**Background**

A consumer toy brand wants a mini alloy humanoid toy robot, made under contract and sold online and in gift shops. Children from six up pose it by hand, and adults stand it on a desk. It has light and sound but does not move by itself. It is a cheap product, so every piece and every minute of assembly counts. Yet part of it must be real metal that the hand can feel, as the name promises.

**Goals**

- Eleven joints to pose: neck, shoulders, elbows, wrists, hips and ankles. Each stays where it is left, and still does so after long use, with no adjustment.
- The head and the arms turn all the way round, and the arms can wave.
- Elbows bend by at least 50 degrees.
- The legs swing at least 70 degrees forward of upright, for sitting, and 20 degrees back. The soles can stay flat with a leg 20 degrees forward or back.
- It stands on both feet on a slope of 10 degrees in any direction, with the head tilted.
- A touch on the forehead flashes the eyes and plays the next tune. That touch must not knock the figure over.

**Constraints**

- 200,000 a year.
- Standing with its arms down, at most 135 mm high, 85 mm wide and 60 mm deep.
- At most 190 g with its cells.
- 4.5 V from replaceable cells that are sold everywhere, and 0.1 W on average while a tune plays.
- Toy safety to IEC 62115: the cells can be reached only with a tool, and the fastener stays with the product.
- A sideways pull of 10 N on a foot must not leave a leg bent.
- Indoor use, dry, and handled roughly.

The designer's answer:

**What the figure has to hold**

I aim for 120 mm of height and 170 to 180 g. The estimated loads are small:

- Neck: a 36 g head, with its centre about 12.5 mm off the ball when tilted, gives 0.35 N × 12.5 mm = 4.4 N mm.
- Hip: a raised leg with a 40 g boot gives 0.39 N × 27 mm = 11 N mm.
- Ankles: on a 10 degree slope, 0.92 N above them at a height of 49 mm gives 0.92 × 49 × sin 10° = 8 N mm for the pair.

Wear, moulding scatter and children's hands are therefore harder on the joints than the weight is.

**Keeping it on its feet**

1. *Metal goes low.* The torso and boots are zinc; the head and arms are plastic. With 36 g of head at 95 mm, 48 g of torso at about 52 mm and 80 g of boots at about 11 mm, the centre of mass is about 41 mm up. The heels reach 31 mm behind it, so the figure tips backward at atan(31/41) = 37 degrees. Sideways it stands on the boots' seams, 11.8 mm from its middle. A head tilted 15 degrees that way takes 1.6 mm of this, which leaves atan(10.2/41) = 14 degrees. ABS boots would weigh about 13 g, lift the centre to about 60 mm and cut this to 9 degrees, less than the slope.

2. *The forehead senses touch without force.* A push straight back at 118 mm topples the figure at 1.7 N × 31 / 118 = 0.45 N. A push button could need more than that. A copper foil inside the forehead senses the finger through the plastic. A child's finger still lands with some force. Heels that ended with the boot would reach only 14 mm behind the centre of mass, and the figure would topple at 1.6 N × 14 / 118 = 0.19 N. Each heel therefore runs on for 18 mm in a solid tail, 10 mm wide and 4 mm high at the boot, which the 60 mm of depth allows. A finger that lands with more than 0.45 N still beats it.

**Joints that don't go slack**

3. *Rubber presses every joint.* A plain snap socket relies on about 0.1 mm of interference, and scatter or wear of 0.1 mm takes all of it. Rubber squeezed by 0.45 mm loses about a fifth.

4. *Five balls share one clamp.* Neck, shoulders and hips are acetal balls of 8.4, 7.6 and 7 mm in a white ABS frame. The rear halves of the cups form one floating clamp. On the clamp's back, close to each ball, an NBR pad, 4 mm across and 2 mm thick, presses with about 12.6 mm² × 22.5 % × 9 MPa = 25 N. With friction of 0.15 on both sides, the neck holds 25 × 2 × 0.15 × 4.2 = 32 N mm and a hip 26 N mm. Cups cast straight into the zinc would need masking, or the balls would run on paint.

5. *Elbows, wrists and ankles are hinges with O-rings.* A 7 mm ball at the ankle would hold only about 26 N mm and let the boot roll sideways. Instead, a disc on the leg turns between two dry 7 × 1.5 rings. At 24 N each and friction of 0.7, they hold 24 × 2 × 4.25 × 0.7 = 143 N mm. Elbows and wrists have one 4 × 1.5 ring each, squeezed by 0.3 mm.

6. *The upper arm is bent.* It rises from the shoulder and then drops to an elbow 9 mm below the ball. A half turn puts the elbow 9 mm above it and points the forearm up, to wave.

**The thin places**

7. *Leg stem.* The hip must sway sideways inside the casting's 6.2 mm slot, so the stem is only 4 mm thick. I keep it solid and blend both ends. At its sideways stop it yields at 65 MPa × 6.3 mm³ / 32 mm = 13 N on the sole.

8. *Neck post.* The 5 mm acetal stem is solid where it leaves the head. A cross key, trapped between the head shells, holds it. A zinc shelf rings the neck cup, so that the lips of its 6.8 mm mouth can't spread far enough to release the ball.

**Everything electric in the head**

9. *No wire crosses a joint.* With cells and speaker in the torso, leads would run through a neck that turns without a stop. The torso is also full of sockets and screw posts. The head takes a 20 mm speaker, a slide switch, a 21 × 26 mm board and three LR44 cells in a row, which give 4.5 V.

10. *A 100 ohm speaker.* An 8 ohm one could ask for half an ampere, which button cells can't give. This one peaks at 28 mA, or 0.028² × 100 = 0.08 W. The average is speaker 9, lamps 12 and chips 1, together 22 mA.

11. *Eyes that vanish when off.* Two blue 3 mm lamps stand in a deep blue well behind a smoked polycarbonate lens. The well returns the lamps' blue but little daylight.

12. *Cell door.* Its M2 screw has a 1.4 mm waist, which slides in a 1.6 mm hole. The 2 mm thread can't slip back through. A brass insert takes the repeated opening.

13. *Six leads.* The four that meet the board from the rear shell share a keyed plug, with a loop of slack so that the head can be opened. The foil's lead has its own plug.

**How the pieces are made**

At 200,000 a year, hard tooling pays for nearly everything.

- Zinc torso and boot halves: hot-chamber die casting, tumbled and painted. Walls are 1.8 and 2 mm, mostly with 2 degrees of draft inside. Each boot splits down its middle, so the ankle slot opens to the seam and needs no slide.
- ABS head shells, door, ears, visor frame, eye well, forearms, socket frame and clamp: injection moulded. Most features lie along the pull, with about 1 degree of draft on bosses and ribs.
- Acetal neck post, upper arms and legs: moulded, with side pins that core the balls against sink marks.
- Hands, in two halves: moulded in nylon, because thin fingers need toughness.
- Smoked polycarbonate lens: moulded.
- Contacts, of nickel-plated spring steel, and the copper foil: stamped. Friction pads: die cut.
- Board: etched FR4, with its parts placed.
- Bought: cells, speaker, switch, lamps, plugs and their sockets, O-rings, brass insert, 16 tapping screws and the door screw.

**Order of assembly**

1. Lay well and lens in the front shell, cement the visor frame over them, and stick in the foil. Screw in the board with its lamps.
2. Fit insert, contacts, switch and speaker in the rear shell. Lay neck post and ears in the front, join the plugs, and close with four screws.
3. Build hands, then arms, then legs with boots. One screw closes each hand and each forearm, and two close each boot.
4. Lay the socket frame face down, and drop in the head and the four limbs. Snap on the clamp, whose two hooks keep all five balls in, and stick on the pads.
5. Lay this skeleton in the front torso, and close the rear with two screws.
6. Load the cells and close the door.

For service, the door gives the cells. Four screws open the head.

**Check against the brief**

- Eleven joints, and real metal to the hand: met.
- Size: met; about 120 × 76 × 58 mm.
- Mass: not shown yet. The estimate of 170 to 180 g is too close to the 190 g limit, so the pieces' volumes are to be worked out and the first castings weighed.
- Holding a pose: met by calculation for nodding the head and for swinging legs and feet fore and aft. Sideways tilts, where the pads' force has a shorter lever, the light arms and long use are to be tested.
- Full turns and waving: met; the elbow is straightened before an arm goes all the way round.
- Elbows: met, 60 degrees.
- Legs: met, 82 degrees forward of upright and 28 back. The ankles keep the soles flat from 62 forward to the full 28 back. On a flat table the heels' tails prop the feet up, so the figure sits leaning back by about 20 degrees, with its toes pulled up; how well it sits like that is to be tested.
- Slope of 10 degrees: tipping is met by estimate. The worst case is sideways with the head tilted that way, at about 14 degrees. Whether the hips hold sideways on such a slope is to be tested.
- Forehead touch: needs no force, but not yet met, as a finger that lands with more than 0.45 N topples the figure. Even the full 60 mm of depth and 190 g would give only about 1.86 N × 33 / 118 = 0.52 N, so the buyer is still to be asked for more depth or weight. Sensitivity, and whether children still knock it over, are to be tested.
- Supply: 4.5 V met. 22 mA × 4.5 V = 0.1 W, just on target and to be measured.
- IEC 62115: tool and captive screw are provided; the standard's tests are to be done.
- 10 N on a foot: not shown. The stem's plain section yields at 13 N, but the notch at the collar's 0.3 mm fillet and creep under a held pull are still to be worked out, for the thicker stem too; the hip cup, which the ball then loads with 10 × 32 / 5.8 = 55 N, is to be tested.
- Rough handling: not met, as a fall on the side of a boot can bend a leg, and one on the crown the neck post; other falls, on the heels' tails too, are to be tested.
- Cost: not costed; pieces, tools and minutes of assembly are to be priced before tooling starts.

**Trade-offs and open points**

- A hard wrench or a fall on the side of a boot can still bend a leg. The stem must get thicker before release, and the hip's ball and slots with it, by as much as drop tests show. The model below has none of this yet: it still has the 4 mm stem, with the hip's ball and slots to suit.
- A hard sideways push on the crown can bend the neck post: at its stop the stem yields at about 65 MPa × 12.3 mm³ / 53 mm = 15 N. It too must get thicker than the model's 5 mm, and the ball and the cup's mouth wider to suit.
- Each sole rises 0.9 degrees from its seam for draft, so a single boot can rock slightly. The two seams, 23.6 mm apart, carry the figure.

design.py (build123d, millimetres) builds the pieces and their assembly, and ends with product, the parts list, where each made piece names the folder of its shop programs. Its other words: bodies: what moves as one, the first standing still; joins: how the copies of a body hold; joints: a tree, each at 0 in the pose drawn; stops: copies that meet at the end of a range; cables: drawn only; order: each copy with the way it comes from, and how far; show: about six seconds of the product at work; yearly: how many are made in a year; spec: the ratings, loads, sizes and flows of such a product; turn: leaves its place by turning; drives: what moves each axis; tools: tool points with their payload. Part 1 of 3:

FILE: design.py
"""Mini alloy humanoid toy robot: eleven friction joints, and light and sound in the head."""

import math
from functools import cache

from build123d import *


DRAFT = 1  # degrees, plastics
DIE_DRAFT = 2  # degrees, inside the zinc castings
PLAY = 0.2  # in running fits
GAP = 0.1  # round covers and trapped pieces
LEAD_IN = 0.3  # chamfer of pins and spigots, half of it on dowels

# Skeleton: the left side; the robot faces -y
HEAD_Z, NECK_Z = 95.1, 64.5
SHOULDER = Vector(15.7, 0, 57.2)
HIP = Vector(11.8, 0, 37.3)
ARM_RISE, ARM_FALL = 25, 48  # slope of the upper arm at the ball and at the elbow
ARM_START, ARM_BEND_R, ARM_TO_COLLAR, ARM_TO_ELBOW = 0.8, 6, 1.6, 10.6
FOREARM_LENGTH = 11  # elbow to wrist
LEG_LENGTH, LEG_LEAN, TOE_OUT = 19.3, 8, 2
HAND_TURN = {"left": 192, "right": 255}  # where the middle finger's knuckle points

# Ranges in degrees, from the pose as it stands; balls and wrists also turn all round
NECK_TILT, ARM_SWAY, ARM_UP, ARM_DOWN = 15, 25, 20, 26
LEG_FORWARD, LEG_BACK, LEG_SWAY = 90, 20, 10
TOE_UP, TOE_DOWN = 30, 70
ELBOW_BENT = 60  # the elbow runs from straight to this

# Rubber presses every joint, so that its friction outlasts wear and the scatter of moulding
O_RING_D, O_RING_CORD, O_RING_SQUEEZE = 4, 1.5, 0.3  # NBR 70 Shore A, at elbows and wrists
ANKLE_RING_D = 7  # fitted dry, two an ankle: 24 N each, which hold 140 N mm
O_RING_ROOM = O_RING_CORD - O_RING_SQUEEZE
CUSHION_D, CUSHION_THICK, CUSHION_SQUEEZE = 4, 2, 0.45  # NBR 80 Shore A, behind the five balls

# Head, origin at its centre. Rows along the ear axis: x, radius, and how much fuller the chin and the brow are
HEAD_ROWS = [(0, 24.8, 2.5, 0.4), (4, 24.5, 2.5, 0.4), (8, 23.7, 2.6, 0.3), (11.6, 22.5, 2.7, 0.2), (14.8, 20.8, 2.7, 0.1), (17.5, 18.8, 2.2, 0), (19.6, 16.4, 0.9, 0), (21.2, 13.6, 0, 0)]
HEAD_R = HEAD_ROWS[0][1]
HEAD_WALL = 1.9
SLEEVE_D, SLEEVE_END = 9.2, -26.9
# Chin pads. Rows: angle about the ear axis, from and to x, height; they run out behind the seam
CHIN_ROWS = [(221, 5.6, 11, -0.4), (223.5, 4, 12.4, 0.6), (227.5, 3.1, 13, 1.25), (233, 2.8, 12.6, 1.4), (242, 2.7, 11.3, 1.3),
             (253, 2.6, 10.1, 0.8), (262, 2.6, 9.7, 0.6), (273, 2.6, 9.6, 0.6), (285, 3.2, 9, -0.4)]
CHIN_SECTION = [(0, 0), (0.08, 0.5), (0.17, 0.86), (0.3, 0.99), (0.5, 1), (0.7, 0.99), (0.83, 0.86), (0.92, 0.5), (1, 0)]  # shares of width and height
CHIN_ROOT = 0.7  # how far a pad is sunk in the wall

HEAD_SCREWS = [(13, 13), (7.5, -18.8)]  # x, z on the left
LIP = (12, 1.2, 0.9)  # half length, height, thickness of the lip along the crown
NECK_KEY = (7.2, 2.4, -25.4, -23.9)  # length, width, bottom, top
POST_TOP = -22.5

# Lamps, board and touch foil
WELL_BACK, WELL_FLOOR, WELL_INSIDE, WELL_SEAT = -11.3, -12.5, -0.6, 2.6  # y, y, and how far its inside and its seat lie outside the window
EYE, LAMP_D = (6, 8.8), 3  # x, z
LAMP_WINDOW = (-9, 9), (4, 12)  # x and z of the opening in the well's seat
BOARD, BOARD_Y, BOARD_Z = (21, 26, 1), -9.9, -0.7  # width, height, thickness; its front face and centre
BOARD_SCREW = (8, -4.9)
PLUGS = {"lead": (4, -11.3), "foil": (2, 9.3)}  # poles, z of the pins
PLUG_PITCH, PLUG_PIN, PLUG_HOLE = 1.25, 0.32, 0.5  # Molex PicoBlade: header 53047, housing 51021
HEADER_END, HEADER_SIDES, HEADER_HEIGHT = 1.5, (-1.15, 2.05), 4.2  # beyond the last pin; from and to, across the row
HEADER_WALL, HEADER_FLOOR, PLUG_TOP, PLUG_KEY = 0.4, 1.7, 5.7, (0.2, -0.75, 0)  # the key: height, from and to
LEAD_PITCH, LEAD_HOLE = 2.54, 0.9
FOIL, FOIL_ANGLE, FOIL_HEIGHT = (14, 8, 0.1), 68, 21.7  # its angle above the level, and its distance from the centre
FOIL_CORNER, FOIL_TAIL = 2, (3, 3)  # the solder tail: width, length

# Speaker
SPEAKER_D, SPEAKER_THICK, SPEAKER_Y, SPEAKER_Z = 20, 3, 8.8, 10.2
MAGNET = (9, 1.5)
SEAT_DEPTH, RING_WALL = 2.4, 1.2
SOUND_HOLE, SOUND_Z, SOUND_RINGS = 1.6, 10.8, ((3.1, 6, 0), (5.6, 6, 30))  # radius, count, first angle

# Cell bay, contacts and door
CELL_D, CELL_LENGTH, CELLS = 11.6, 5.4, 3  # LR44 to IEC 60086
CELL_Y, CELL_Z = 10.8, -8.4
BAY_HALF, BAY_HEIGHT, BAY_WALL = 9.9, 11.8, 1.6
BAY_FLOOR = CELL_Y - BAY_HEIGHT / 2
CONTACT_THICK, CONTACT_WIDTH, CONTACT_TOP, CONTACT_CORNER = 0.2, 8.6, 18.6, 17.4  # it lies flat on the bay's end wall
CONTACT_TIGHT, CONTACT_BARB = 0.06, (0.2, 6.8, 8)  # the plate in its slot; height of its barbs, from and to y
CONTACT_SLOT, CONTACT_OPEN, CONTACT_LIP = 0.3, 6.6, (1, 9)  # the lips: thickness, and y of their top, below the cells' way in
CONTACT_TAIL, TAIL_HOLE_Y = (2, 6), -0.1  # width, length; the lead is soldered into the hole, 3.4 clear of the plastic
LEAF = (3.8, 16.8, 5.8, 0.8)  # the contact's leaf: width, y of its root, length, length of its tip; its knee lies on the cells' axis
LEAF_SLIT, LEAF_WINDOW_END = 0.4, 8.8
# Leaf, crossbar and rails spring together, 2.1 N/mm: 2.7 N on the longest cells (5.4) and 1.4 N on the shortest (5.0)
LEAF_RISE, LEAF_BACK, LEAF_BEND_R, LEAF_FREE = 15.5, 45, 0.8, 13
LEAD_CLIP, CLIP_SIZE = (-7, -3.4), (3, 1.5, 1.2, 2.4)  # x, z of the fork that grips four leads; length, gap, prong, height
DOOR = (10.8, -15.3, -1.6, 1.3)  # half width, bottom, top, thickness
DOOR_SCREW_Z, DOOR_LUG_D, DOOR_LUG_FLOOR, DOOR_SCREW_SEAT = -18.3, 6.2, 9, 13.2
DOOR_GUSSET = [(15.6, -14.9), (19, -14.9), (22, -10.6), (19.6, -10.6)]  # y, z: it joins the lug to the plate
# The door's screw is captive (IEC 62115): its thread is driven once through the lug's web, in which its waist then slides
DOOR_SCREW = (2, 0.4, 7, 2.8, 1.4)  # thread, pitch, length, length of the thread, waist
DOOR_HEAD, DOOR_WEB, DOOR_HOLES = (3.5, 1.4), 1.1, (2.4, 1.6, 3.9)  # diameter, height; holes for the thread, the waist and the head
INSERT, INSERT_BOSS = (3, 3), 6  # diameter, length
DOOR_APEX = Vector(0, 0, -2.5)  # its edges flare from this point
DOOR_RIB = (14, 1.2)  # length and thickness of the rib that keeps the cells down
DOOR_TAB = (3, 20.3, 21.7, -1.1)  # width, from and to y, top

# Slide switch
SWITCH = (3.7, 8.6, 3.6)  # SS12D00: width, length, height
SWITCH_AT = Vector(13.2, 17.6, 4)  # middle of its top face
KNOB, KNOB_HEIGHT, SWITCH_TRAVEL = 1.5, 4, 2
SWITCH_PIN_PITCH, SWITCH_PIN = 2.5, 3

# Tapping screws: head diameter, head height, pilot hole, clearance hole, counterbore, boss
SCREWS = {2: (3.8, 1.66, 1.6, 2.3, 4.2, 4.2), 1.7: (3.2, 1.41, 1.35, 1.9, 3.5, 3.8)}
ZINC_PILOT = (1.8, 5.4, 0.7)  # mouth, depth and draft of the cored holes in the castings
HEAD_SCREW_SEAT, WELL_MOUTH = 1.6, 8  # y of the screw heads, and where the lower wells open downward

# Visor: half width, bottom and top at the middle, bow of the long edges, corner radius
FRAME = (17, -1.7, 17.8, 1.3, 3)
WINDOW = (14.5, 0.9, 16, 1.1, 1.4)
VISOR_APEX, VISOR_PLANE = Vector(0, 20, 4), -20  # its walls flare from this point
FRAME_PROUD, FRAME_SEAT = 0.2, -0.9
LENS_FACE, LENS_SEAT, LENS_LAP = -0.95, -2.05, 0.8  # its faces under the skin, and how far the frame laps it
FRAME_PEG = (8, -0.7, 1.2, 2.4)  # x, z, diameter, length

# Ears: the outline (y, z) lies on a plane and flares from a point on the ear axis
EAR_PLANE, EAR_APEX = 18.4, -15
EAR_OUTLINE = [(0, 18), (-7, 16.4), (-12.2, 12.6), (-15.6, 7.2), (-17.2, 0), (-18.4, -6), (-19.7, -11), (-19.7, -15.2), (-17, -18.2), (-11.5, -19.3), (-5, -19.5),
               (0, -19.4), (8, -17.8), (14.4, -12.4), (17.8, -3.5), (17.4, 5), (13.1, 12.4), (6.8, 16.6)]
EAR_DISC = [(20.7, 15.8), (22.5, 12.6), (23.7, 9)]  # x, radius
EAR_HUB = [(25.9, 6.8), (26.5, 6.3), (26.6, 4.9), (26.1, 4.2), (25, 3.5), (25, 0)]
EAR_SECTOR = [(-9, 7.3), (-11.2, 10.4), (-17, 8), (-17, -10.3), (-10.2, -4.3), (-10.9, 1.8)]
EAR_SECTOR_DEPTH = 0.5
EAR_NOTCH = (7, 9.4, 115, 182, 23.7)  # radii, angles, floor
EAR_DIMPLES, EAR_DIMPLE_R = (88, 99, 110, 122), 13.2
EAR_DOTS, EAR_DOT_R, EAR_DOT_FLOOR = (150, 155, 160, 165, 170), 13.2, 21.3
EAR_SLOTS, EAR_SLOT_Z = (-1, 5), -15
EAR_RIM_NOTCH, EAR_RIM_DEPTH = (1.8, -17), 0.3  # the slots run on over the rim: width, z of their end
EAR_ROOM = [(17, 15), (20.6, 11.8), (22, 8), (23.4, 5.5), (23.4, 0), (17, 0)]
EAR_TAB, EAR_TAB_WIDTH = [(20.6, 12.2), (12.4, 18.5), (12.4, 19.35), (13.3, 19.35)], 5  # x, z
EAR_TAB_ROOT = {1: (16.8, 16.85), -1: (15.95, 17.65)}  # where the upper and the lower tab leave the rim

# Torso: z, half width, depth in front, depth behind
TORSO_ROWS = [(31.9, 2.5, 1.6, 1.5), (32.7, 6.3, 4.7, 4), (35.3, 10.6, 8.5, 6.8), (39.2, 13, 11.3, 8.6), (43, 14.3, 13, 9.6), (47.5, 15.4, 14.2, 10.3), (52.5, 16.2, 14.8, 10.6),
              (57, 16.5, 14.5, 10.5), (60.5, 16, 13.2, 10), (63.3, 14.6, 11.4, 9), (65.7, 11.7, 8.9, 7.6), (67.5, 7.6, 6.1, 5.6), (68.2, 4.5, 3.6, 3.4)]
TORSO_FULL = {-1: 2, 1: 2.8}  # 2 is an ellipse
TORSO_WALL = 1.8
COLLAR_D, COLLAR_X = 11.8, 17.7
NECK_COLLAR_D, NECK_COLLAR_TOP, NECK_BORE = 14.4, 68.7, 12.2
POD, POD_R, POD_DEPTH = Vector(11.7, 0, 37.7), 6.9, {-1: 9.6, 1: 8.4}
HIP_SLOT, HIP_SLOT_TOP = 6.2, {-1: 39.6, 1: 36.7}
BELLY_DEPTH = 0.45
SMILE, SMILE_SCORE = (49.1, 17.5, 54), 13.5  # z at the middle, x and z at the end; how far its edge is bevelled
BELT, BELT_SCORE = (40.7, 10, 42.6), 8.6
SHIELD = [(2.4, 56.3), (5.6, 70)]  # x, z of the lower and upper corner
SHIELD_FIELD = [(1.5, 58.3), (4.1, 69)]  # it runs out on the neck collar
SHIELD_HEIGHT, SHIELD_RIBS, SHIELD_PITCH = 1, 9, 1.08
BUTTON_DIMPLE = (1.5, 0.2)  # in the caps of the upper pair: diameter, depth
PANEL = [(6.4, 42.3), (4.4, 47.3)]
PANEL_BOW, PANEL_BARS = 0.6, 3
CHEST_LINE = [(6.8, 66.6), (5.2, 56.4), (5.35, 57.3), (6.6, 57.3), (8.8, 55.4), (15, 56)]
BUTTONS = [((11.7, -7.6, 61.3), (0.58, -0.7, 0.42), 6, 3.2), ((9.6, -10.05, 46.3), (0.58, -0.78, -0.26), 6.4, 4)]  # place, direction, base and cap diameters
VENT, VENT_PITCH, VENT_SLANT = (7.3, 39.2), 1.3, 60

TORSO_SCREWS = (42.5, 53.5)  # z
SPIGOT_D, TUBE_D, TORSO_SPIGOT_END, TORSO_SCREW_SEAT = 4, 6.6, 3.2, 4.5
REAR_SLOT = 5.1
COLLAR_CONE = 9  # degrees; the collars back the shoulder cups
NECK_SHELF = (7, 63.3, 66.2)  # it rings the neck cup, so that its lips can't spread: half width, bottom, top

# Socket frame and clamp
CUP_R, NECK_CUP_R, HIP_CUP_R, HIP_CUP_SLOT = 4.8, 5.2, 5.4, 5.8
WEB, WEB_THICK = [(8, 38), (9.5, 42), (10.5, 50), (13, 54), (12, 60), (3.5, 62.5)], 1.5
FRAME_PARTING = 0.2  # each stands back from the middle, so that they bear on the balls and never on each other
CLAMP_FLOAT = 0.15  # between the clamp's cups and the rear casting
NECK_LAND, SHOULDER_LAND, HIP_LAND = Vector(0, 5.3, 62.8), Vector(11.5, 4.3, SHOULDER.Z), Vector(HIP.X, 4.6, 38.5)  # where the friction pads lie on the clamp
LAND_D, SEAT_D, CLAMP_RIB = 4.4, 5, 2  # the lands, the casting's seats, and the width of the rib between the shoulders
STEM_EXIT = 17  # how steeply the bent upper arm leaves its ball; the shoulder mouths are relieved for its whole range
HOOK_AT, HOOK_SIZE, HOOK_BARB = Vector(6.5, -7, 50), (1.1, 3), (0.65, 1.8)  # the root of the barb; thickness, width; height, length
HOOK_POST, HOOK_WINDOW = 1.3, 1.6  # the frame's post that it catches on, and the window behind the barb

# Upper arm, leg and neck post
STEM_D, MOUTH_D = 4.4, 6.8
BALL_D = 7.6
NECK_BALL_D, NECK_STEM_D, NECK_CORE = 8.4, 5, (2, 2.4)  # the stem is solid where it leaves the sleeve; diameter and depth of the hole above
ARM_COLLAR_D, ARM_COLLAR_LENGTH = 7, 3.3
TONGUE_WIDTH, TONGUE_THICK, TONGUE_R = 5.2, 4.4, 3.3
HIP_BALL_D, LEG_STEM_D, LEG_FILLET = 7, 4, (0.6, 0.3)  # the stem is solid, and blends into the ball and the collar
LEG_COLLAR_D, LEG_COLLAR_TOP = 5.9, 8.3
COLLAR_CORE = (1.8, 3.9, -10.2)  # it cores the collar from behind, clear of the stem: diameter, depth, z
DISC_R, DISC_THICK = 7.6, 5.9
DISC_GROOVE, DISC_WEB = (4.9, 6.3), 1.9
DISC_POCKET = (3.4, 24, 46, 0.6)  # width, from and to angle, depth
BALL_CORE = 2.8  # cored hole
ELBOW_PIN_D, ELBOW_PAD_D, ELBOW_RING_WELL, ELBOW_SCREW_SEAT = 3.6, 5.6, 7.5, 3.6

# Forearm, origin at the elbow: radius, z
FOREARM = [(7.3, -10), (7.35, -7), (7.1, -3.5), (6.2, 0.5), (4.8, 3.7), (3.5, 6)]
FOREARM_WALL = 1.3
PLATE = [(-0.7, -3.2), (9, -3.2), (9, 2), (-2.5, 2)]  # x, z
PLATE_BEVEL = [(0, -3), (6.8, -3), (8.4, -1.6), (7.2, 0.4), (5.4, 1.8), (0, 1.8)]  # radius, z: slopes its upper and lower edge
PLATE_HEIGHT, PAD_HEIGHT = 0.4, 0.5
PAD = (8.4, -10.2, -4)  # width, bottom, top
RIVET = (0.8, -0.7, 1.3, 7)  # x, z, diameter, how far its top stands from the axis
MOUTH = [(-0.9, 6.1), (-6.6, -0.9)]  # x, z: the slope that frees the upper arm
CUFF_FLOOR, WRIST_NECK_D, WRIST_FLANGE = 1.4, 5.4, (7.4, 1.3)
WRIST_STUB, BULKHEAD_THICK = (3.8, 0.8), 1.3  # the stub centres the O-ring that the bulkhead presses
DOWEL_D, DOWEL_HOLE, DOWEL_LENGTH, FOREARM_DOWEL = 1.2, 1.35, 1.4, (5.2, -6.3)

# Hand, origin at the wrist, knuckles toward +x
PALM_R, PALM_TOP, PALM_BOTTOM = 6.2, -0.2, -6.3
FINGER_SPREAD = 58
FINGER = [(4.6, -6.9), (5.1, -11.6), (4.3, -15.6)]  # radius and z of root, knuckle and tip
FINGER_WIDTH, FINGER_CORE = 2.7, 2.4
KNUCKLE = (3, 1.4, 2.2, 0.55)  # length, width, height, offset
PALM_SCREW_Z, PALM_SCREW_SEAT = -3.3, 4.5
PALM_STUDS, PALM_STUD_D = 48, 1.6  # degrees beside the screw
PALM_POCKET = (3.7, 2, 3.5, 3)  # y, width, height, depth

# Boot, origin on the sole under the ankle. Rows: along, from, to, half width
SHAFT_TILT = 8
SHAFT_ROWS = [(-22, -11.6, 15.2, 10.1), (-16.6, -11.9, 14, 10), (-9, -12, 12.1, 9.7), (-3.3, -11.8, 10.3, 9.1), (1.2, -10.9, 9, 8.5), (2.6, -10.2, 8.4, 8), (3.3, -9.3, 7.6, 7.2), (3.5, -8.3, 6.6, 6.2)]
VAMP_ROWS = [(-20.5, -9, 9, 8.5), (-17, -10.8, 10.8, 9.3), (-14.6, -12.5, 12.5, 9.5), (-12.2, -14.1, 14.1, 9.5), (-8.6, -15, 15, 9.3), (-4, -15, 15, 8.3)]
TOE_ROWS = [(-2, -24.5, -10.2, 10.1), (2.6, -24.6, -10.4, 10.1), (5.8, -24.2, -10.8, 9.9), (8, -23.2, -11.6, 9.3), (9.6, -21.8, -13, 8.2), (10.4, -20.4, -14.9, 6.9), (10.7, -19.2, -16.7, 5.3)]
BOOT_FULL = {"shaft": 3.8, "vamp": 3.9, "toe": 3}
DOME = [(0, 8.5), (3.1, 8.2), (6, 6.4), (7.9, 2.8)]  # x, radius
BOOT_WALL = 2
SOLE_DRAFT = 0.9  # degrees, the sole rises from its seam
TOE_SCREW, TOE_SPIGOT, TOE_SCREW_SEAT = (-12.4, 5.1), 1.2, 2.5  # y, z; how far the boss enters the inner half
ANKLE_PIN_D, ANKLE_PAD_END, ANKLE_SPIGOT, ANKLE_SCREW_SEAT = 4.3, 8.5, 4.8, 6
TOE_BAND, TOE_PAD, TOE_PAD_Z, TOE_STEP = 5.9, 4.5, 5.75, 0.3
TOE_BAND_END, TOE_PAD_END = -16.2, -19.6
TOE_RIB = (7, 5, -16.6)  # a lower rib beside the band: half width, bottom, y of its end
VAMP_PANEL, VAMP_PANEL_DEPTH = [(-11.8, 1.2), (-5.8, 1.2), (-9.8, 9.6), (-13.6, 9.6)], 0.35  # y, z
TOE_GROOVES = (2.4, 4, 5.7)
GRILLE_GROOVES = (15, 16.1)
GRILLE_FRAME, GRILLE = (7.3, 14.4, 21.9), (6.3, 17.2, 21)  # half width, bottom, top
GRILLE_PITCH, GRILLE_BARS = 1.55, 4
HEEL_PAD = (6.6, 5.5, 9.5)  # from y; z of its top there and at the back
HEEL_TAIL = (5, 10, 30, 4, 2)  # half width, from and to y, height at the boot and at the end; it raises the push on the forehead that topples the figure from 0.19 to 0.45 N
SIDE_LINE = [(0.6, 17), (0.6, 12), (5.2, 5.5), (5.2, 1.3)]
WELT = (-5.2, 1.3)  # the line along the sole: y of its start, z
SIDE_MARK = [(-3.5, 1.3), (-4.6, 5), (-2.2, 5), (-1.1, 1.3)]
LINE_WIDTH, LINE_DEPTH = 0.45, 0.2
SCORE_DEPTH, SCORE_FLANKS = 0.4, (-12, 42)  # V grooves: their flanks, from the level


def polar(length, angle):
    """A step in the XZ plane, angle from +x toward +z."""
    return Vector(length * math.cos(math.radians(angle)), 0, length * math.sin(math.radians(angle)))


BEND_START = polar(ARM_START, ARM_RISE)
BEND_CENTRE = BEND_START + polar(ARM_BEND_R, ARM_RISE - 90)
BEND_END = BEND_CENTRE + polar(ARM_BEND_R, 90 - ARM_FALL)
ELBOW = SHOULDER + BEND_END + polar(ARM_TO_ELBOW, -ARM_FALL)
WRIST = ELBOW - Vector(0, 0, FOREARM_LENGTH)
ANKLE = HIP + Vector(0, math.sin(math.radians(LEG_LEAN)), -math.cos(math.radians(LEG_LEAN))) * LEG_LENGTH


def front(y=0.0):
    """A sketch plane at y with x and z as seen from the front; it extrudes toward -y."""
    return Plane.XZ.offset(-y)


def block(x, y, z):
    """A box between the pairs of coordinates x, y and z."""
    return Solid.make_box(*(abs(b - a) for a, b in (x, y, z)), Plane((min(x), min(y), min(z))))


def pin(start, way, d, length, draft=0.0):
    """A round pin or hole from start along way, which narrows by the draft."""
    plane, tip = Plane(start, z_dir=way), d / 2 - length * math.tan(math.radians(draft))
    return Solid.make_cone(d / 2, tip, length, plane) if draft else Solid.make_cylinder(d / 2, length, plane)


def led_in(peg, way, size=LEAD_IN):
    """The peg with a chamfer on the end that points along way."""
    return peg.chamfer(size, None, [peg.edges().filter_by(GeomType.CIRCLE).sort_by(Axis((0, 0, 0), way))[-1]])


def stroke(points, width):
    """A band of that width along a line through the points."""
    with BuildSketch() as band:
        with BuildLine():
            Polyline(*points)
            offset(amount=width / 2, kind=Kind.INTERSECTION)
        make_face()
    return band.sketch


def both(half):
    """The corners of a figure that is symmetric about x = 0, from those of its half."""
    return [*half, *((-x, z) for x, z in reversed(half))]


def even(rows, count):
    """Rows at even steps, on curves that pass through the given ones and never overshoot them."""
    steps = [math.hypot(b[0] - a[0], max(abs(v - u) for u, v in zip(a[1:], b[1:]))) for a, b in zip(rows, rows[1:])]
    rates = [[(v - u) / h for u, v in zip(a, b)] for a, b, h in zip(rows, rows[1:], steps)]
    slopes = [rates[0], *([2 * p * q / (p + q) if p * q > 0 else 0 for p, q in zip(a, b)] for a, b in zip(rates, rates[1:])), rates[-1]]
    out = []
    for i in range(count):
        s, k = i * sum(steps) / (count - 1), 0
        while k < len(steps) - 1 and s > steps[k]:
            s, k = s - steps[k], k + 1
        t, h = s / steps[k], steps[k]
        out.append([(1 + 2 * t) * (1 - t) ** 2 * a + t * (1 - t) ** 2 * h * p + t * t * (3 - 2 * t) * b + t * t * (t - 1) * h * q for a, b, p, q in zip(rows[k], rows[k + 1], slopes[k], slopes[k + 1])])
    return out


def half_body(rows, full, origin, along, across, pull, grow=0.0):
    """Half of a lofted body, on the pull side of its parting plane. Rows: along, from and to across, depth along the pull.
    full: 2 for elliptic sections, more for squarer ones. grow stretches the body by so much on every side."""
    origin, along, across, pull = map(Vector, (origin, along, across, pull))
    spans = [(rows[0][0], rows[-1][0]), (min(r[1] for r in rows), max(r[2] for r in rows)), (-max(r[3] for r in rows), max(r[3] for r in rows))]
    grown = lambda k, v: v + grow * (2 * v - sum(spans[k])) / (spans[k][1] - spans[k][0])
    sections = []
    for h, low, high, depth in rows:
        points = []
        for turn in range(-10, 191, 10):
            c, s = math.cos(math.radians(turn)), math.sin(math.radians(turn))
            reach = (abs(c) ** full + abs(s) ** full) ** (-1 / full)
            half = (high - low) / 2 - depth * s * reach * math.tan(math.radians(DIE_DRAFT * (full > 2)))
            points.append(origin + along * grown(0, h) + across * grown(1, (low + high) / 2 + half * c * reach) + pull * grown(2, depth * s * reach))
        sections.append(Wire([Edge.make_spline(points, parameters=list(range(len(points)))), Edge.make_line(points[-1], points[0])]))
    with BuildPart() as body:
        add(Solid.make_loft(sections))
        split(bisect_by=Plane(origin, z_dir=pull))
    return body.part


def patch(body, sketch, plane, depth):
    """What lies of the body under a sketch, to that depth along the plane's normal."""
    with BuildPart() as part:
        extrude(plane * sketch, depth, dir=plane.z_dir)
        add(body, mode=Mode.INTERSECT)
    return part.part


def relief(floor, sketch, plane, depth):
    """A cutter that sinks the sketch into a surface, down to the body floor."""
    with BuildPart() as part:
        extrude(plane * sketch, depth, dir=plane.z_dir)
        add(floor, mode=Mode.SUBTRACT)
    return part.part


def score(body, points, depth, fade=False, up=1):
    """A cutter for a V groove across the body's front, through the points (x, z); it may fade out at its end. up."""
    sections = []
    for x, z in points:
        y = min(point.Y for point, _ in body.find_intersection_points(Axis((max(abs(x), 0.01), -40, z), (0, 1, 0))))
        root = Vector(x, y + (-0.05 if fade and x == points[-1][0] else depth), z)
        sections.append(Wire.make_polygon([root, *(root + Vector(0, -1, up * math.tan(math.radians(flank))) * (depth + 0.9) for flank in SCORE_FLANKS)]))
    return Solid.make_loft(sections)


def bowed(half, middle, end):
    """Points (x, z) on a shallow bow that is symmetric about x = 0."""
    return [(half * k / 4, middle + (end - middle) * (k / 4) ** 2) for k in range(-4, 5)]


def outline(corners, radius=0.0):
    """A polygon with rounded corners."""
    with BuildSketch() as figure:
        with BuildLine():
            Polyline(*corners, close=True)
        make_face()
        if radius:
            fillet(figure.vertices(), radius)
    return figure.sketch


# ---------------------------------------------------------------- outer shapes

def head_ring(r, chin, brow, turn):
    """A point (y, z) of a section of the head; turn 0 is straight back, 90 up."""
    turn = math.radians(turn % 360)
    r += (brow if math.pi / 2 < turn < math.pi else chin if math.pi < turn < 1.5 * math.pi else 0) * math.sin(2 * turn) ** 2
    return r * math.cos(turn), r * math.sin(turn)


@cache
def oval(grow=0.0):
    """The head's surface, moved out by grow."""
    rows = [(-x, *rest) for x, *rest in HEAD_ROWS[:0:-1]] + HEAD_ROWS
    sections = []
    for k, (x, r, chin, brow) in enumerate(rows):
        a, b = rows[max(k - 1, 0)], rows[min(k + 1, len(rows) - 1)]
        slope = math.atan2(a[1] - b[1], b[0] - a[0])
        points = [(x + grow * math.sin(slope), *head_ring(r + grow * math.cos(slope), chin, brow, turn)) for turn in range(30, 390, 15)]
        sections.append(Wire([Edge.make_spline(points, periodic=True, parameters=list(range(len(points) + 1)))]))
    return Solid.make_loft(sections)


def head_row(x):
    """Radius, chin and brow of the head's section at x."""
    a, b = next((a, b) for a, b in zip(HEAD_ROWS, HEAD_ROWS[1:]) if abs(x) <= b[0])
    return [u + (v - u) * (abs(x) - a[0]) / (b[0] - a[0]) for u, v in zip(a[1:], b[1:])]


def on_face(x, z):
    """The point of the head's front surface at x and z."""
    row = head_row(x)
    return Vector(x, min((head_ring(*row, turn / 4) for turn in range(360, 1080)), key=lambda p: abs(p[1] - z))[0], z)


def flared(sketch, apex, near, far):
    """A solid whose walls run from the apex through a sketch, between two shares of that distance."""
    wire = sketch.face().outer_wire()
    return Solid.make_loft([wire.transform_geometry(Matrix([[f, 0, 0, apex.X * (1 - f)], [0, f, 0, apex.Y * (1 - f)], [0, 0, f, apex.Z * (1 - f)]])) for f in (near, far)], ruled=True)


@cache
def visor(size, grow=0.0, back=-4.0):
    """The flared prism of the visor's frame or window, from y = back forward."""
    half, bottom, top, bow, radius = size

    def seen(x, z):
        point = on_face(x, z) - VISOR_APEX
        point = VISOR_APEX + point * ((VISOR_PLANE - VISOR_APEX.Y) / point.Y)
        return point.X, point.Z

    with BuildSketch(front(VISOR_PLANE)) as figure:
        with BuildLine():
            for s in (1, -1):
                ThreePointArc(seen(s * half, bottom + bow), seen(s * (half + 0.1), (bottom + top) / 2), seen(s * (half - 0.3), top - bow))
            ThreePointArc(seen(half, bottom + bow), seen(0, bottom), seen(-half, bottom + bow))
            ThreePointArc(seen(half - 0.3, top - bow), seen(0, top), seen(0.3 - half, top - bow))
        make_face()
        fillet(figure.vertices(), radius)
        if grow:
            offset(amount=grow)
    return flared(figure.sketch, VISOR_APEX, (back - VISOR_APEX.Y) / (VISOR_PLANE - VISOR_APEX.Y), 1.3)


@cache
def ear_cone(size=1.0, far=1.5):
    """The flared prism of the left ear's outline."""
    with BuildSketch(Plane.YZ.offset(EAR_PLANE)) as figure:
        with BuildLine():
            Spline(*[(y * size, z * size) for y, z in EAR_OUTLINE[14:] + EAR_OUTLINE[:14]], periodic=True)
        make_face()
    return flared(figure.sketch, Vector(EAR_APEX, 0, 0), 0.75, far)


@cache
def chin_pad():
    """The left one of the two soft ridges that run under the chin."""
    sections = []
    for turn, start, end, height in even(CHIN_ROWS, 17):
        points = []
        for across, rise in CHIN_SECTION:
            x = start + (end - start) * across
            r, chin, brow = head_row(x)
            points.append(Vector(x, *head_ring(r - CHIN_ROOT + (height + CHIN_ROOT) * rise, chin, brow, turn)))
        sections.append(Wire([Edge.make_spline(points, parameters=[across for across, _ in CHIN_SECTION]), Edge.make_line(points[-1], points[0])]))
    return Solid.make_loft(sections)


@cache
def head_skin(side):
    """The front (-1) or rear (1) half of the head, with the chin pads and the neck sleeve."""
    with BuildPart() as skin:
        add(oval())
        add(pair(chin_pad()))
        add(pin((0, 0, SLEEVE_END), (0, 0, 1), SLEEVE_D, 5))
        split(bisect_by=Plane((0, 0, 0), z_dir=(0, side, 0)))
    return skin.part


@cache
def ear_body(sink=0.0):
    """The left ear's turned middle: raised disc and hub."""
    with BuildPart() as body:
        with BuildSketch():
            with BuildLine():
                disc, hub = ([(x - sink, r) for x, r in row] for row in (EAR_DISC, EAR_HUB))
                ThreePointArc(*disc)
                Polyline(disc[-1], *hub, (EAR_PLANE, 0), (EAR_PLANE, disc[0][1] + 0.3), disc[0])
            make_face()
        revolve(axis=Axis.X)
    return body.part


@cache
def ear_skin():
    low, high, start, end, floor = EAR_NOTCH
    spot = lambda r, a: (r * math.cos(math.radians(a)), r * math.sin(math.radians(a)))
    with BuildSketch() as marks:
        with BuildLine():
            Polyline(*EAR_SECTOR, close=True)
        make_face()
        for a in EAR_DIMPLES:
            with Locations(spot(EAR_DIMPLE_R, a)):
                SlotOverall(2.3, 1.2, rotation=a)
        with Locations(*[(y, EAR_SLOT_Z) for y in EAR_SLOTS]):
            SlotOverall(5, 2, rotation=90)
        Circle(EAR_DISC[0][1] - 0.3, mode=Mode.INTERSECT)
    with BuildPart() as rim:
        add(oval() & ear_cone(1 - GAP / EAR_OUTLINE[0][1]))
        width, end_z = EAR_RIM_NOTCH
        for y in EAR_SLOTS:
            add(relief(oval(-EAR_RIM_DEPTH), oblong((y - width / 2, y + width / 2), (end_z, EAR_SLOT_Z + 1), 0.4), Plane.YZ, 30), mode=Mode.SUBTRACT)
    with BuildPart() as ear:
        add(ear_body())
        add(relief(ear_body(EAR_SECTOR_DEPTH), marks.sketch, Plane.YZ, 30), mode=Mode.SUBTRACT)
        with BuildSketch(Plane.YZ.offset(floor)):  # notch in the hub
            with BuildLine():
                CenterArc((0, 0), (low + high) / 2, start, end - start)
            trace(line_width=high - low)
        extrude(amount=4, mode=Mode.SUBTRACT)
        add([pin((EAR_DOT_FLOOR, *spot(EAR_DOT_R, a)), (1, 0, 0), 0.6, 2) for a in EAR_DOTS], mode=Mode.SUBTRACT)
        add(rim.part)
    return ear.part


@cache
def torso_body(side, grow=0.0):
    rows = [(z, -w, w, ahead if side < 0 else behind) for z, w, ahead, behind in even(TORSO_ROWS, 18)]
    return half_body(rows, TORSO_FULL[side], (0, 0, 0), (0, 0, 1), (1, 0, 0), (0, side, 0), grow)


@cache
def pod(radius, depth, side):
    """Half of the left hip's egg."""
    with BuildPart() as egg:
        with BuildSketch(Plane(POD, x_dir=(0, 0, -1), z_dir=(1, 0, 0))):
            with BuildLine():
                points = [(radius * math.cos(k * math.pi / 12), side * depth * math.sin(k * math.pi / 12)) for k in range(7)]
                Spline(*points) if depth > radius else ThreePointArc(*points[::3])
                Polyline(points[-1], (0, 0), points[0])
            make_face()
        revolve(axis=Axis(POD, (0, 1, 0)))
    return egg.part


def pair(shape):
    """A shape on the left side and its mirror image on the right."""
    return [shape, shape.mirror(Plane.YZ)]


def hip_slot(width, top, side, reach, draft):
    """The left leg's slot, open downward, from the seam toward the front (-1) or the rear (1)."""
    with BuildPart() as slot:
        with BuildSketch(front(0)):
            with Locations((HIP.X, top - 10)):
                SlotOverall(20, width, rotation=90)
        extrude(amount=reach, dir=(0, side, 0), taper=draft)
    return slot.part


@cache
def torso_skin(side):
    """The front (-1) or rear (1) half of the torso with all its relief."""
    plane, deep = front(0), -20 * side
    with BuildSketch() as belly:
        with BuildLine():
            ThreePointArc((-SMILE[1], SMILE[2]), (0, SMILE[0]), SMILE[1:])
            ThreePointArc((-BELT[1], BELT[2]), (0, BELT[0]), BELT[1:])
            for s in (1, -1):
                Polyline((s * BELT[1], BELT[2]), (s * SMILE[1], POD.Z), (s * SMILE[1], SMILE[2]))
        make_face()
    with BuildPart() as skin:
        add(torso_body(side))
        add(relief(torso_body(side, -BELLY_DEPTH), belly.sketch, plane, deep), mode=Mode.SUBTRACT)
        if side < 0:
            with BuildSketch(mode=Mode.PRIVATE) as lines:
                for s in (1, -1):
                    add(stroke([(s * x, z) for x, z in CHEST_LINE[:2]], LINE_WIDTH))
                    add(stroke([(s * x, z) for x, z in CHEST_LINE[2:]], LINE_WIDTH))
                    with Locations(*[(s * (VENT[0] + k * VENT_PITCH), VENT[1] + k * 0.5) for k in (-0.5, 0.5)]):
                        SlotOverall(2.2, 0.7, rotation=-s * VENT_SLANT)
            add(relief(torso_body(side, -LINE_DEPTH), lines.sketch, plane, deep), mode=Mode.SUBTRACT)
            for (middle, x, end), reach, up in ((SMILE, SMILE_SCORE, 1), (BELT, BELT_SCORE, -1)):
                z = middle - up * 0.1
                add(score(torso_body(side), bowed(reach, z, z + (end - middle) * (reach / x) ** 2 * 0.96), BELLY_DEPTH + 0.2, up=up), mode=Mode.SUBTRACT)
            (x0, z0), (x1, z1) = PANEL
            with BuildSketch(mode=Mode.PRIVATE) as panel:
                with BuildLine():
                    ThreePointArc((-x0, z0), (0, z0 - PANEL_BOW), (x0, z0))
                    ThreePointArc((-x1, z1), (0, z1 - PANEL_BOW), (x1, z1))
                    for s in (1, -1):
                        Line((s * x0, z0), (s * x1, z1))
                make_face()
            add(patch(torso_body(side, -0.1), panel.sketch, plane, deep))
            for k in range(PANEL_BARS + 1):
                x, z = (u + (v - u) * k / PANEL_BARS for u, v in zip(*PANEL))
                add(score(torso_body(side, -0.1), bowed(x + 0.3, z - PANEL_BOW - 0.1, z - 0.05), SCORE_DEPTH + 0.1), mode=Mode.SUBTRACT)
            add(patch(torso_body(side, SHIELD_HEIGHT), outline(both(SHIELD), 0.8), plane, deep))
            add(relief(torso_body(side, SHIELD_HEIGHT - LINE_DEPTH), outline(both(SHIELD_FIELD), 0.3), plane, deep), mode=Mode.SUBTRACT)
            (x0, z0), (x1, z1) = SHIELD_FIELD
            for z in (z0 + (k + 0.6) * SHIELD_PITCH for k in range(SHIELD_RIBS - 1)):
                add(score(torso_body(side, SHIELD_HEIGHT - LINE_DEPTH), bowed(x0 - 0.25 + (x1 - x0) * (z - z0) / (z1 - z0), z, z), SCORE_DEPTH + (z - z0) / 25), mode=Mode.SUBTRACT)
            d, depth = BUTTON_DIMPLE
            for (place, way, base, cap), crown in zip(BUTTONS, ([(d / 2 + 0.2, 1.3), (d / 2 - 0.2, 1.3 - depth), (0, 1.3 - depth)], [(0, 1.3)])):
                with BuildPart(mode=Mode.PRIVATE) as button:
                    with BuildSketch(Plane.XZ):
                        add(outline([(0, -1), (base / 2 + 1, -1), (base / 2 - 0.4, 0.4), (cap / 2 + 0.3, 0.5), (cap / 2 - 0.4, 1.2), *crown]))
                    revolve(axis=Axis.Z)
                add(pair(Plane(place, z_dir=way) * button.part))
        add(pair(pod(POD_R, POD_DEPTH[side], side)))
        with BuildPart(mode=Mode.PRIVATE) as collars:
            add(pin((-COLLAR_X, 0, SHOULDER.Z), (1, 0, 0), COLLAR_D, 2 * COLLAR_X))
            fillet(collars.edges().filter_by(GeomType.CIRCLE), 0.7)
            add(pin((0, 0, NECK_COLLAR_TOP), (0, 0, -1), NECK_COLLAR_D - 0.8, 4, -15))
            split(bisect_by=Plane((0, 0, 0), z_dir=(0, side, 0)))
        add(collars.part)
        split(bisect_by=Plane((0, 0, NECK_COLLAR_TOP), z_dir=(0, 0, -1)))
    return skin.part


@cache
def forearm_body(grow=0.0):
    """The forearm's turned form, moved out by grow; its ends are coned for draft."""
    side = [(r + grow, z) for r, z in FOREARM]
    with BuildPart() as body:
        with BuildSketch(Plane.YZ):
            with BuildLine():
                Spline(*side)
                RadiusArc(side[0], (side[0][0] - 0.8, 0.15 - FOREARM_LENGTH), 0.85)
                Polyline((side[0][0] - 0.8, 0.15 - FOREARM_LENGTH), (0, -FOREARM_LENGTH), (0, side[-1][1] + 0.1), side[-1])
            make_face()
        revolve(axis=Axis.Z)
    return body.part


def mouth_slope(sink=0.0):
    """What the slope at the forearm's mouth takes away; it leans both ways from the seam, for draft."""
    a, b = (Vector(x, 0, z) for x, z in MOUTH)
    way = (b - a).normalized()
    with BuildPart() as cutter:
        with BuildSketch(Plane(a - way * 4, x_dir=(0, -1, 0), z_dir=way)):
            add(outline([(0, -sink), (9, -sink - 0.3), (9, 6), (-9, 6), (-9, -sink - 0.3)]))
        extrude(amount=(b - a).length + 8)
    return cutter.part


@cache
def forearm_skin():
    """The left forearm with its elbow plate and inner pad."""
    width, bottom, top = PAD
    with BuildPart() as bevel:
        with BuildSketch(Plane.YZ):
            add(outline(PLATE_BEVEL))
        revolve(axis=Axis.Z)
    with BuildPart() as skin:
        add(forearm_body())
        add(patch(forearm_body(PLATE_HEIGHT) & bevel.part, outline(PLATE, 0.5), front(10), 20))
        add(patch(forearm_body(PAD_HEIGHT), outline([(-width / 2, bottom + 0.1), (width / 2, bottom + 0.1), (width / 2, top), (-width / 2, top)], 0.6), Plane.YZ, -10))
        add(mouth_slope(), mode=Mode.SUBTRACT)
    return skin.part


@cache
def finger():
    """A finger on the +x side of the palm: ball root, two phalanges, knuckle and tip, all moulded with the palm."""
    root, knuckle, tip = (Vector(r, 0, z) for r, z in FINGER)
    with BuildPart() as part:
        for end, gap in ((root, 1), (tip, 0.6)):
            way = (knuckle - end) / abs(knuckle.Z - end.Z)  # a step of 1 in height
            with BuildSketch(Plane(end)):
                Circle(FINGER_CORE / 2 - 0.15)
            extrude(amount=(knuckle - end).length, dir=way)
            with BuildSketch(Plane(end + way * gap)):
                RectangleRounded(FINGER_WIDTH, FINGER_WIDTH, 0.7)
            extrude(amount=(knuckle - end).length - way.length * (gap + 0.3), dir=way)
        with Locations(root, tip):
            Sphere(FINGER_CORE / 2 + 0.1)
        with BuildSketch(Plane.XY.offset(knuckle.Z)):
            with Locations((knuckle.X + KNUCKLE[3], 0)):
                SlotOverall(*KNUCKLE[:2])
        extrude(amount=KNUCKLE[2] / 2, both=True)
    return part.part


@cache
def boot_body(which, grow=0.0):
    """The +x half of the boot's shaft, vamp or toe cap."""
    tilt = math.radians(SHAFT_TILT)
    if which == "shaft":
        return half_body(even(SHAFT_ROWS, 16), BOOT_FULL[which], (0, 0, ANKLE.Z), (0, math.sin(tilt), math.cos(tilt)), (0, math.cos(tilt), -math.sin(tilt)), (1, 0, 0), grow)
    if which == "vamp":
        return half_body(even(VAMP_ROWS, 9), BOOT_FULL[which], (0, 0, 0), (0, 1, 0), (0, 0, 1), (1, 0, 0), grow)
    return half_body(even(TOE_ROWS, 11), BOOT_FULL[which], (0, 0, 0), (0, 0, 1), (0, 1, 0), (1, 0, 0), grow)


def ankle_dome(wall=0.0):
    """The +x half of the round cap over the ankle, or of the room in it."""
    points = [(x * (1 - wall / DOME[-1][0]), r * (1 - wall / DOME[0][1])) for x, r in DOME]
    with BuildPart() as dome:
        with BuildSketch(Plane((0, 0, ANKLE.Z), x_dir=(1, 0, 0), z_dir=(0, 1, 0))):
            with BuildLine():
                ThreePointArc(*points[:3])
                Polyline(*points[2:], (points[3][0], 0), (0, 0), points[0])
            make_face()
        revolve(axis=Axis((0, 0, ANKLE.Z), (1, 0, 0)))
    return dome.part


@cache
def boot_skin():
    """The +x half of a boot with the relief that both halves have."""
    across = lambda half, low, high: outline([(-1, low), (half, low), (half, high), (-1, high)], 0.4)
    with BuildPart() as skin:
        add(boot_body("toe"))
        add(patch(boot_body("toe", 0.6 * TOE_STEP), across(*TOE_RIB[:2], 15), front(TOE_RIB[2]), 12))
        add(patch(boot_body("toe", TOE_STEP), across(TOE_BAND, -1, 15), front(TOE_BAND_END), 12))
        add(patch(boot_body("toe", 2 * TOE_STEP), across(TOE_PAD, TOE_PAD_Z, 15), front(TOE_PAD_END), 8))
        for z in TOE_GROOVES:
            add(score(boot_body("toe", TOE_STEP), [(x, z) for x, _ in bowed(TOE_PAD + 0.6, z, z)[3:]], LINE_DEPTH, fade=True), mode=Mode.SUBTRACT)
        add(boot_body("vamp"))
        add(boot_body("shaft"))
        add(patch(boot_body("shaft", 0.45), across(*GRILLE_FRAME), front(-6), 10))
        for z in GRILLE_GROOVES:
            add(score(boot_body("shaft", 0.45), [(x, z) for x, _ in bowed(GRILLE_FRAME[0] + 0.3, z, z)[3:]], SCORE_DEPTH, fade=True), mode=Mode.SUBTRACT)
        with BuildSketch(mode=Mode.PRIVATE) as field:
            add(across(*GRILLE))
            with Locations(*[((k + 0.5) * GRILLE_PITCH, (GRILLE[1] + GRILLE[2]) / 2) for k in range(GRILLE_BARS)]):
                SlotOverall(GRILLE[2] - GRILLE[1] - 0.6, 0.8, rotation=90, mode=Mode.SUBTRACT)
        add(relief(boot_body("shaft", 0.15), field.sketch, front(-6), 10), mode=Mode.SUBTRACT)
        add(patch(boot_body("shaft", 0.3), outline([(HEEL_PAD[0], -1), (15, -1), (15, HEEL_PAD[2]), HEEL_PAD[:2]], 0.6), Plane.YZ, 12))
        half, root, end, high, low = HEEL_TAIL
        tail = tapered(outline([(root, -1.5), (end, -1.5), (end, low), (root, high)], 1), Plane.YZ, half + 1, DIE_DRAFT)
        add(patch(tail, oblong((-half, half), (root - 5, end + 0.2), 3), Plane.XY.offset(-2), 8))
        welt = oblong((WELT[0], HEEL_PAD[0] - 0.6), (WELT[1] - LINE_WIDTH / 2 - 0.1, WELT[1] + LINE_WIDTH / 2))
        add(relief(boot_body("shaft", -LINE_DEPTH), stroke(SIDE_LINE, LINE_WIDTH) + welt, Plane.YZ.offset(5), 8), mode=Mode.SUBTRACT)
        add(relief(boot_body("vamp", -VAMP_PANEL_DEPTH), outline(VAMP_PANEL, 0.4), Plane.YZ.offset(5), 8) - boot_body("shaft", -VAMP_PANEL_DEPTH), mode=Mode.SUBTRACT)
        add(ankle_dome())
        split(bisect_by=Plane((0, 0, 0), z_dir=(-math.tan(math.radians(SOLE_DRAFT)), 0, 1)))
    return skin.part


# ---------------------------------------------------------------- head

def tapered(sketch, plane, length, draft):
    """A drafted extrusion along the plane's normal, backward for a negative length; a positive draft narrows it."""
    with BuildPart() as part:
        extrude(plane * sketch, abs(length), dir=plane.z_dir * math.copysign(1, length), taper=draft)
    return part.part


def oblong(x, z, radius=0.0):
    """A rectangle between the pairs of coordinates."""
    return outline([(x[0], z[0]), (x[1], z[0]), (x[1], z[1]), (x[0], z[1])], radius)


def inside_head(*features):
    """Bosses and ribs, cut off where they are half way into the wall."""
    with BuildPart() as part:
        add(list(features))
        add(oval(-HEAD_WALL / 2), mode=Mode.INTERSECT)
    return part.part


def neck_seat():
    """The room for the neck post's stem and key."""
    length, width, bottom, top = NECK_KEY
    return [pin((0, 0, SLEEVE_END - 1), (0, 0, 1), NECK_STEM_D + 0.04, 6), block((-length / 2 - 0.05, length / 2 + 0.05), (-width / 2 - 0.02, width / 2 + 0.02), (bottom - 0.05, top + 0.05))]


HEAD_BOSSES = [(s * x, z) for x, z in HEAD_SCREWS for s in (1, -1)]
FOIL_UP = Vector(0, -math.cos(math.radians(FOIL_ANGLE)), math.sin(math.radians(FOIL_ANGLE)))
FOIL_PLANE = Plane(FOIL_UP * FOIL_HEIGHT, x_dir=(1, 0, 0), z_dir=-FOIL_UP)
SOUND_HOLES = [(0, SOUND_Z), *((r * math.cos(a), SOUND_Z + r * math.sin(a)) for r, n, first in SOUND_RINGS for k in range(n) for a in [math.radians(first + k * 360 / n)])]
BAY_Z = (CELL_Z - BAY_HEIGHT / 2, CELL_Z + BAY_HEIGHT / 2)

def make_head_front():
    _, _, pilot, _, _, boss = SCREWS[2]
    _, _, small_pilot, _, _, post = SCREWS[1.7]
    ahead, (x, z), (low_x, low_z) = (0, -1, 0), BOARD_SCREW, HEAD_SCREWS[1]
    with BuildPart() as shell:
        add(head_skin(-1))
        add(oval(LIP[2] - HEAD_WALL) & block((-LIP[0], LIP[0]), (-1, LIP[1]), (0, 30)))
        add(oval(-HEAD_WALL), mode=Mode.SUBTRACT)
        add(pair(ear_cone()), mode=Mode.SUBTRACT)
        land = FOIL_PLANE * block((-FOIL[0], FOIL[0]), (-FOIL[1] - 0.3, 1.5 * FOIL[1]), (-2 * HEAD_WALL, 0))
        add(inside_head(
            visor(WINDOW, WELL_SEAT, BOARD_Y - GAP), land,
            *[pin((bx, 0, bz), ahead, boss, 20, -DRAFT) for bx, bz in HEAD_BOSSES],
            *pair(tapered(oblong((low_x - 0.6, low_x + 0.6), (-HEAD_R, low_z)), front(-0.5), 18, -DRAFT)),
            *pair(pin((x, BOARD_Y, z), ahead, post, 15, -DRAFT)),
            *pair(tapered(oblong((x - 1.3, x + 1.3), (z, 0.5)), front(WELL_BACK - 0.5), 14, -DRAFT))))
        add(visor(FRAME, GAP) - oval(FRAME_SEAT), mode=Mode.SUBTRACT)
        add(visor(WINDOW, LENS_LAP + GAP, WELL_BACK), mode=Mode.SUBTRACT)
        add([
            tapered(oblong(*LAMP_WINDOW, 2), front(BOARD_Y), 2, 0),
            *pair(pin(peg_root() + Vector(0, FRAME_PEG[3] + 0.3, 0), ahead, FRAME_PEG[2] + GAP, FRAME_PEG[3] + 2)),
            *pair(pin((x, BOARD_Y, z), ahead, small_pilot, 4.8)),
            *[pin((bx, 0, bz), ahead, pilot + 0.05, 5.2, DRAFT) for bx, bz in HEAD_BOSSES],
            *neck_seat()], mode=Mode.SUBTRACT)
    return shell.part


def peg_root():
    return on_face(*FRAME_PEG[:2]) - Vector(0, FRAME_SEAT, 0)


def door_prism(grow=0.0):
    """The cell door's outline, with edges square to the surface."""
    half, bottom, top, _ = DOOR
    seen = lambda x, z: Vector(0, DOOR_APEX.Z) + Vector(x, z - DOOR_APEX.Z) * (20 / -on_face(x, abs(z)).Y)
    (x0, z0), (x1, z1) = ((p.X + grow, p.Y + s * grow) for p, s in ((seen(half - 1.5, bottom + 1.2), -1), (seen(half, top), 1)))
    return flared(front(20) * outline(both([(x0, z0), (x1, z1)]), 1.5 + grow), DOOR_APEX, 0.5, 1.4)


def door_lug(grow=0.0, beyond=0.0):
    """The lug for the door's screw; beyond opens its pocket toward the neck and the bay."""
    half = DOOR_LUG_D / 2 + grow
    with BuildSketch() as lug:
        add(oblong((-half, half), (DOOR_SCREW_Z - half - beyond, BAY_Z[0] - 0.2 + beyond / 4)))
        fillet(lug.vertices().group_by(Axis.Y)[0], 2)
    return lug.sketch


def bay_room():
    """The cell bay, with two low lips at each end that make a slot for the contact."""
    (thick, top), slot, edge = CONTACT_LIP, BAY_HALF - CONTACT_SLOT, (CONTACT_WIDTH - CONTACT_TIGHT) / 2
    quarter = [(BAY_HALF, edge), (slot - thick, edge + thick), (slot - thick, BAY_HEIGHT / 2)]
    plan = outline(both([(x, CELL_Z - z) for x, z in reversed(quarter)] + [(x, CELL_Z + z) for x, z in quarter]))
    with BuildPart() as lips:
        for s in (1, -1):
            add(tapered(oblong((slot - thick, slot), (CELL_Z + s * CONTACT_OPEN / 2, CELL_Z + s * (edge + 2 * thick))), front(BAY_FLOOR), BAY_FLOOR - top, 0.5))
        chamfer(lips.faces().group_by(Axis.Y)[-1].edges().group_by(Axis.X)[0], LEAD_IN)
    with BuildPart() as room:
        add(tapered(plan, front(BAY_FLOOR), -22, -0.5))
        add(pair(lips.part), mode=Mode.SUBTRACT)
    return room.part


def lead_clip():
    """A fork on the bay's floor that keeps the leads clear of the seam and the screws."""
    (x, z), (length, gap, prong, height) = LEAD_CLIP, CLIP_SIZE
    return [tapered(oblong((x - length / 2, x + length / 2), (z + s * gap / 2, z + s * (gap / 2 + prong))), front(BAY_FLOOR - BAY_WALL), height, DRAFT) for s in (1, -1)]


def make_head_rear():
    _, _, _, clear, counterbore, _ = SCREWS[2]
    back, (low_x, low_z), ring_y = (0, 1, 0), HEAD_SCREWS[1], SPEAKER_Y - SEAT_DEPTH
    (sx, sy, sz), boss_y = SWITCH_AT, DOOR_LUG_FLOOR - INSERT[1] - 2.2
    around = lambda x, z: oblong((sx - x, sx + x), (sz - z, sz + z))
    with BuildPart() as inner:
        add([
            pin((0, ring_y, SPEAKER_Z), back, SPEAKER_D + 2 * (RING_WALL + GAP), 20, -DRAFT),
            tapered(oblong((-5, 5), (SPEAKER_Z, HEAD_R)), front(ring_y), -10, -DRAFT),
            tapered(oblong((-BAY_HALF - BAY_WALL, BAY_HALF + BAY_WALL), (BAY_Z[0] - BAY_WALL, BAY_Z[1] + BAY_WALL), 1), front(BAY_FLOOR - BAY_WALL), -22, -DRAFT),
            *lead_clip(),
            *[pin((x, 0, z), back, counterbore + 2, 20, -DRAFT) for x, z in HEAD_BOSSES],
            *pair(tapered(oblong((low_x - 1.2, low_x + 2.4), (-HEAD_R, low_z)), front(LIP[1] + 0.3), -14, -DRAFT)),
            pin((0, boss_y, DOOR_SCREW_Z), back, INSERT_BOSS, 6, -DRAFT),
            tapered(oblong((-0.6, 0.6), (-HEAD_R, DOOR_SCREW_Z)), front(boss_y + 0.3), -6, -DRAFT),
            tapered(oblong((-5, 5), (-HEAD_R, BAY_Z[0])), front(DOOR_LUG_FLOOR - 1.3), -13, -DRAFT),
            tapered(oblong((sx - 4, sx + SWITCH[0] / 2 + 1), (sz - SWITCH[1] / 2 - 1.2, HEAD_SCREWS[0][1] - 2)), front(sy - 2.2), -8, -DRAFT)])
        add([pin((0, ring_y, SPEAKER_Z), back, SPEAKER_D + 2 * GAP, SEAT_DEPTH), pin((0, ring_y, SPEAKER_Z), back, SPEAKER_D - 2, 20, DRAFT)], mode=Mode.SUBTRACT)
        add(oval(-HEAD_WALL / 2), mode=Mode.INTERSECT)
    with BuildPart() as shell:
        add(head_skin(1))
        add(oval(-HEAD_WALL), mode=Mode.SUBTRACT)
        add(oval(LIP[2] + 0.08 - HEAD_WALL) & block((-LIP[0] - GAP, LIP[0] + GAP), (-1, LIP[1] + GAP), (0, 30)), mode=Mode.SUBTRACT)
        add(pair(ear_cone()), mode=Mode.SUBTRACT)
        add(inner.part)
        add(door_prism(GAP) - oval(-DOOR[3]), mode=Mode.SUBTRACT)
        add([
            bay_room(),
            tapered(door_lug(GAP, 4), front(DOOR_LUG_FLOOR), -16, -DRAFT),
            pin((0, DOOR_LUG_FLOOR, DOOR_SCREW_Z), (0, -1, 0), INSERT[0], INSERT[1] + 1),
            *pair(block((BAY_HALF - 1.1, BAY_HALF), (0, BAY_FLOOR + 1), (CELL_Z - CONTACT_TAIL[0] / 2 - 0.2, CELL_Z + CONTACT_TAIL[0] / 2 + 0.2))),
            tab_window(),
            tapered(around(SWITCH[0] / 2 + 0.05, SWITCH[1] / 2 + 0.05), front(sy), 14, -DRAFT),
            tapered(around(KNOB / 2 + 0.15, (KNOB + SWITCH_TRAVEL) / 2 + 0.2), front(sy - 1), -3, 0),
            tapered(oblong((sx - 1.6, sx + 1.6), (sz - 3.3, sz + 3.3), 0.8), front(sy + 1.2), -5, -3),
            *[pin((x, SPEAKER_Y + 1, z), back, SOUND_HOLE, 20) for x, z in SOUND_HOLES],
            *[pin((x, -1, z), back, clear, 4) for x, z in HEAD_BOSSES],
            *[pin((x, HEAD_SCREW_SEAT, z), back, counterbore - 0.1, 22, -DRAFT) for x, z in HEAD_BOSSES],
            *neck_seat()], mode=Mode.SUBTRACT)
        add(pair(tapered(oblong((low_x - counterbore / 2 + 0.3, low_x + counterbore / 2 - 0.3), (-HEAD_R, low_z)), front(WELL_MOUTH), -10, -DRAFT)), mode=Mode.SUBTRACT)
    return shell.part


def tab_window():
    """The window under which the door's tab hooks."""
    return tapered(oblong((-DOOR_TAB[0] / 2 - 0.1, DOOR_TAB[0] / 2 + 0.1), (BAY_Z[1] - 0.5, DOOR_TAB[3] + 0.1)), front(DOOR_TAB[2] + 0.1), 19.5, -0.7)


def make_cell_door():
    pocket, waist, counterbore = DOOR_HOLES
    width, y0, y1, top = DOOR_TAB
    leg = BAY_Z[1] - 0.15
    with BuildPart() as door:
        add(door_prism() - oval(-DOOR[3]))
        add(tapered(door_lug(), front(DOOR_LUG_FLOOR), -12, -DRAFT))
        add(patch(tapered(oblong((-DOOR_LUG_D / 2, DOOR_LUG_D / 2), (DOOR_SCREW_Z, CELL_Z)), front(DOOR_LUG_FLOOR), -14, -DRAFT), outline(DOOR_GUSSET), Plane.YZ.offset(-5), 10))
        add(tapered(oblong((-DOOR_RIB[0] / 2, DOOR_RIB[0] / 2), (CELL_Z - DOOR_RIB[1] / 2, CELL_Z + DOOR_RIB[1] / 2)), front(CELL_Y + CELL_D / 2 + GAP), -8, -DRAFT))
        add(oval(), mode=Mode.INTERSECT)
        with BuildSketch(Plane.YZ):
            add(outline([(y0, leg - 1.6), (HEAD_R - 0.9, leg - 1.8), (HEAD_R - 0.9, leg), (y1, leg), (y1, top), (y0, top)]))
        extrude(amount=width / 2, both=True)
        add([pin((0, DOOR_SCREW_SEAT - DOOR_WEB, DOOR_SCREW_Z), (0, -1, 0), pocket, 4, -DRAFT), pin((0, 0, DOOR_SCREW_Z), (0, 1, 0), waist, 20),
             pin((0, DOOR_SCREW_SEAT, DOOR_SCREW_Z), (0, 1, 0), counterbore, 10, -DRAFT)], mode=Mode.SUBTRACT)
    return door.part


def frame_pegs():
    return pair(led_in(pin(peg_root() - Vector(0, 0.5, 0), (0, 1, 0), FRAME_PEG[2], FRAME_PEG[3] + 0.5), (0, 1, 0), LEAD_IN / 2))


def make_visor_frame():
    with BuildPart() as frame:
        add(oval(FRAME_PROUD) & visor(FRAME))
        add([oval(FRAME_SEAT), visor(WINDOW, 0, -2)], mode=Mode.SUBTRACT)
        add(frame_pegs())
    return frame.part


def make_visor_lens():
    with BuildPart() as lens:
        add(oval(LENS_FACE) & visor(WINDOW, LENS_LAP))
        add(oval(LENS_SEAT), mode=Mode.SUBTRACT)
    return lens.part
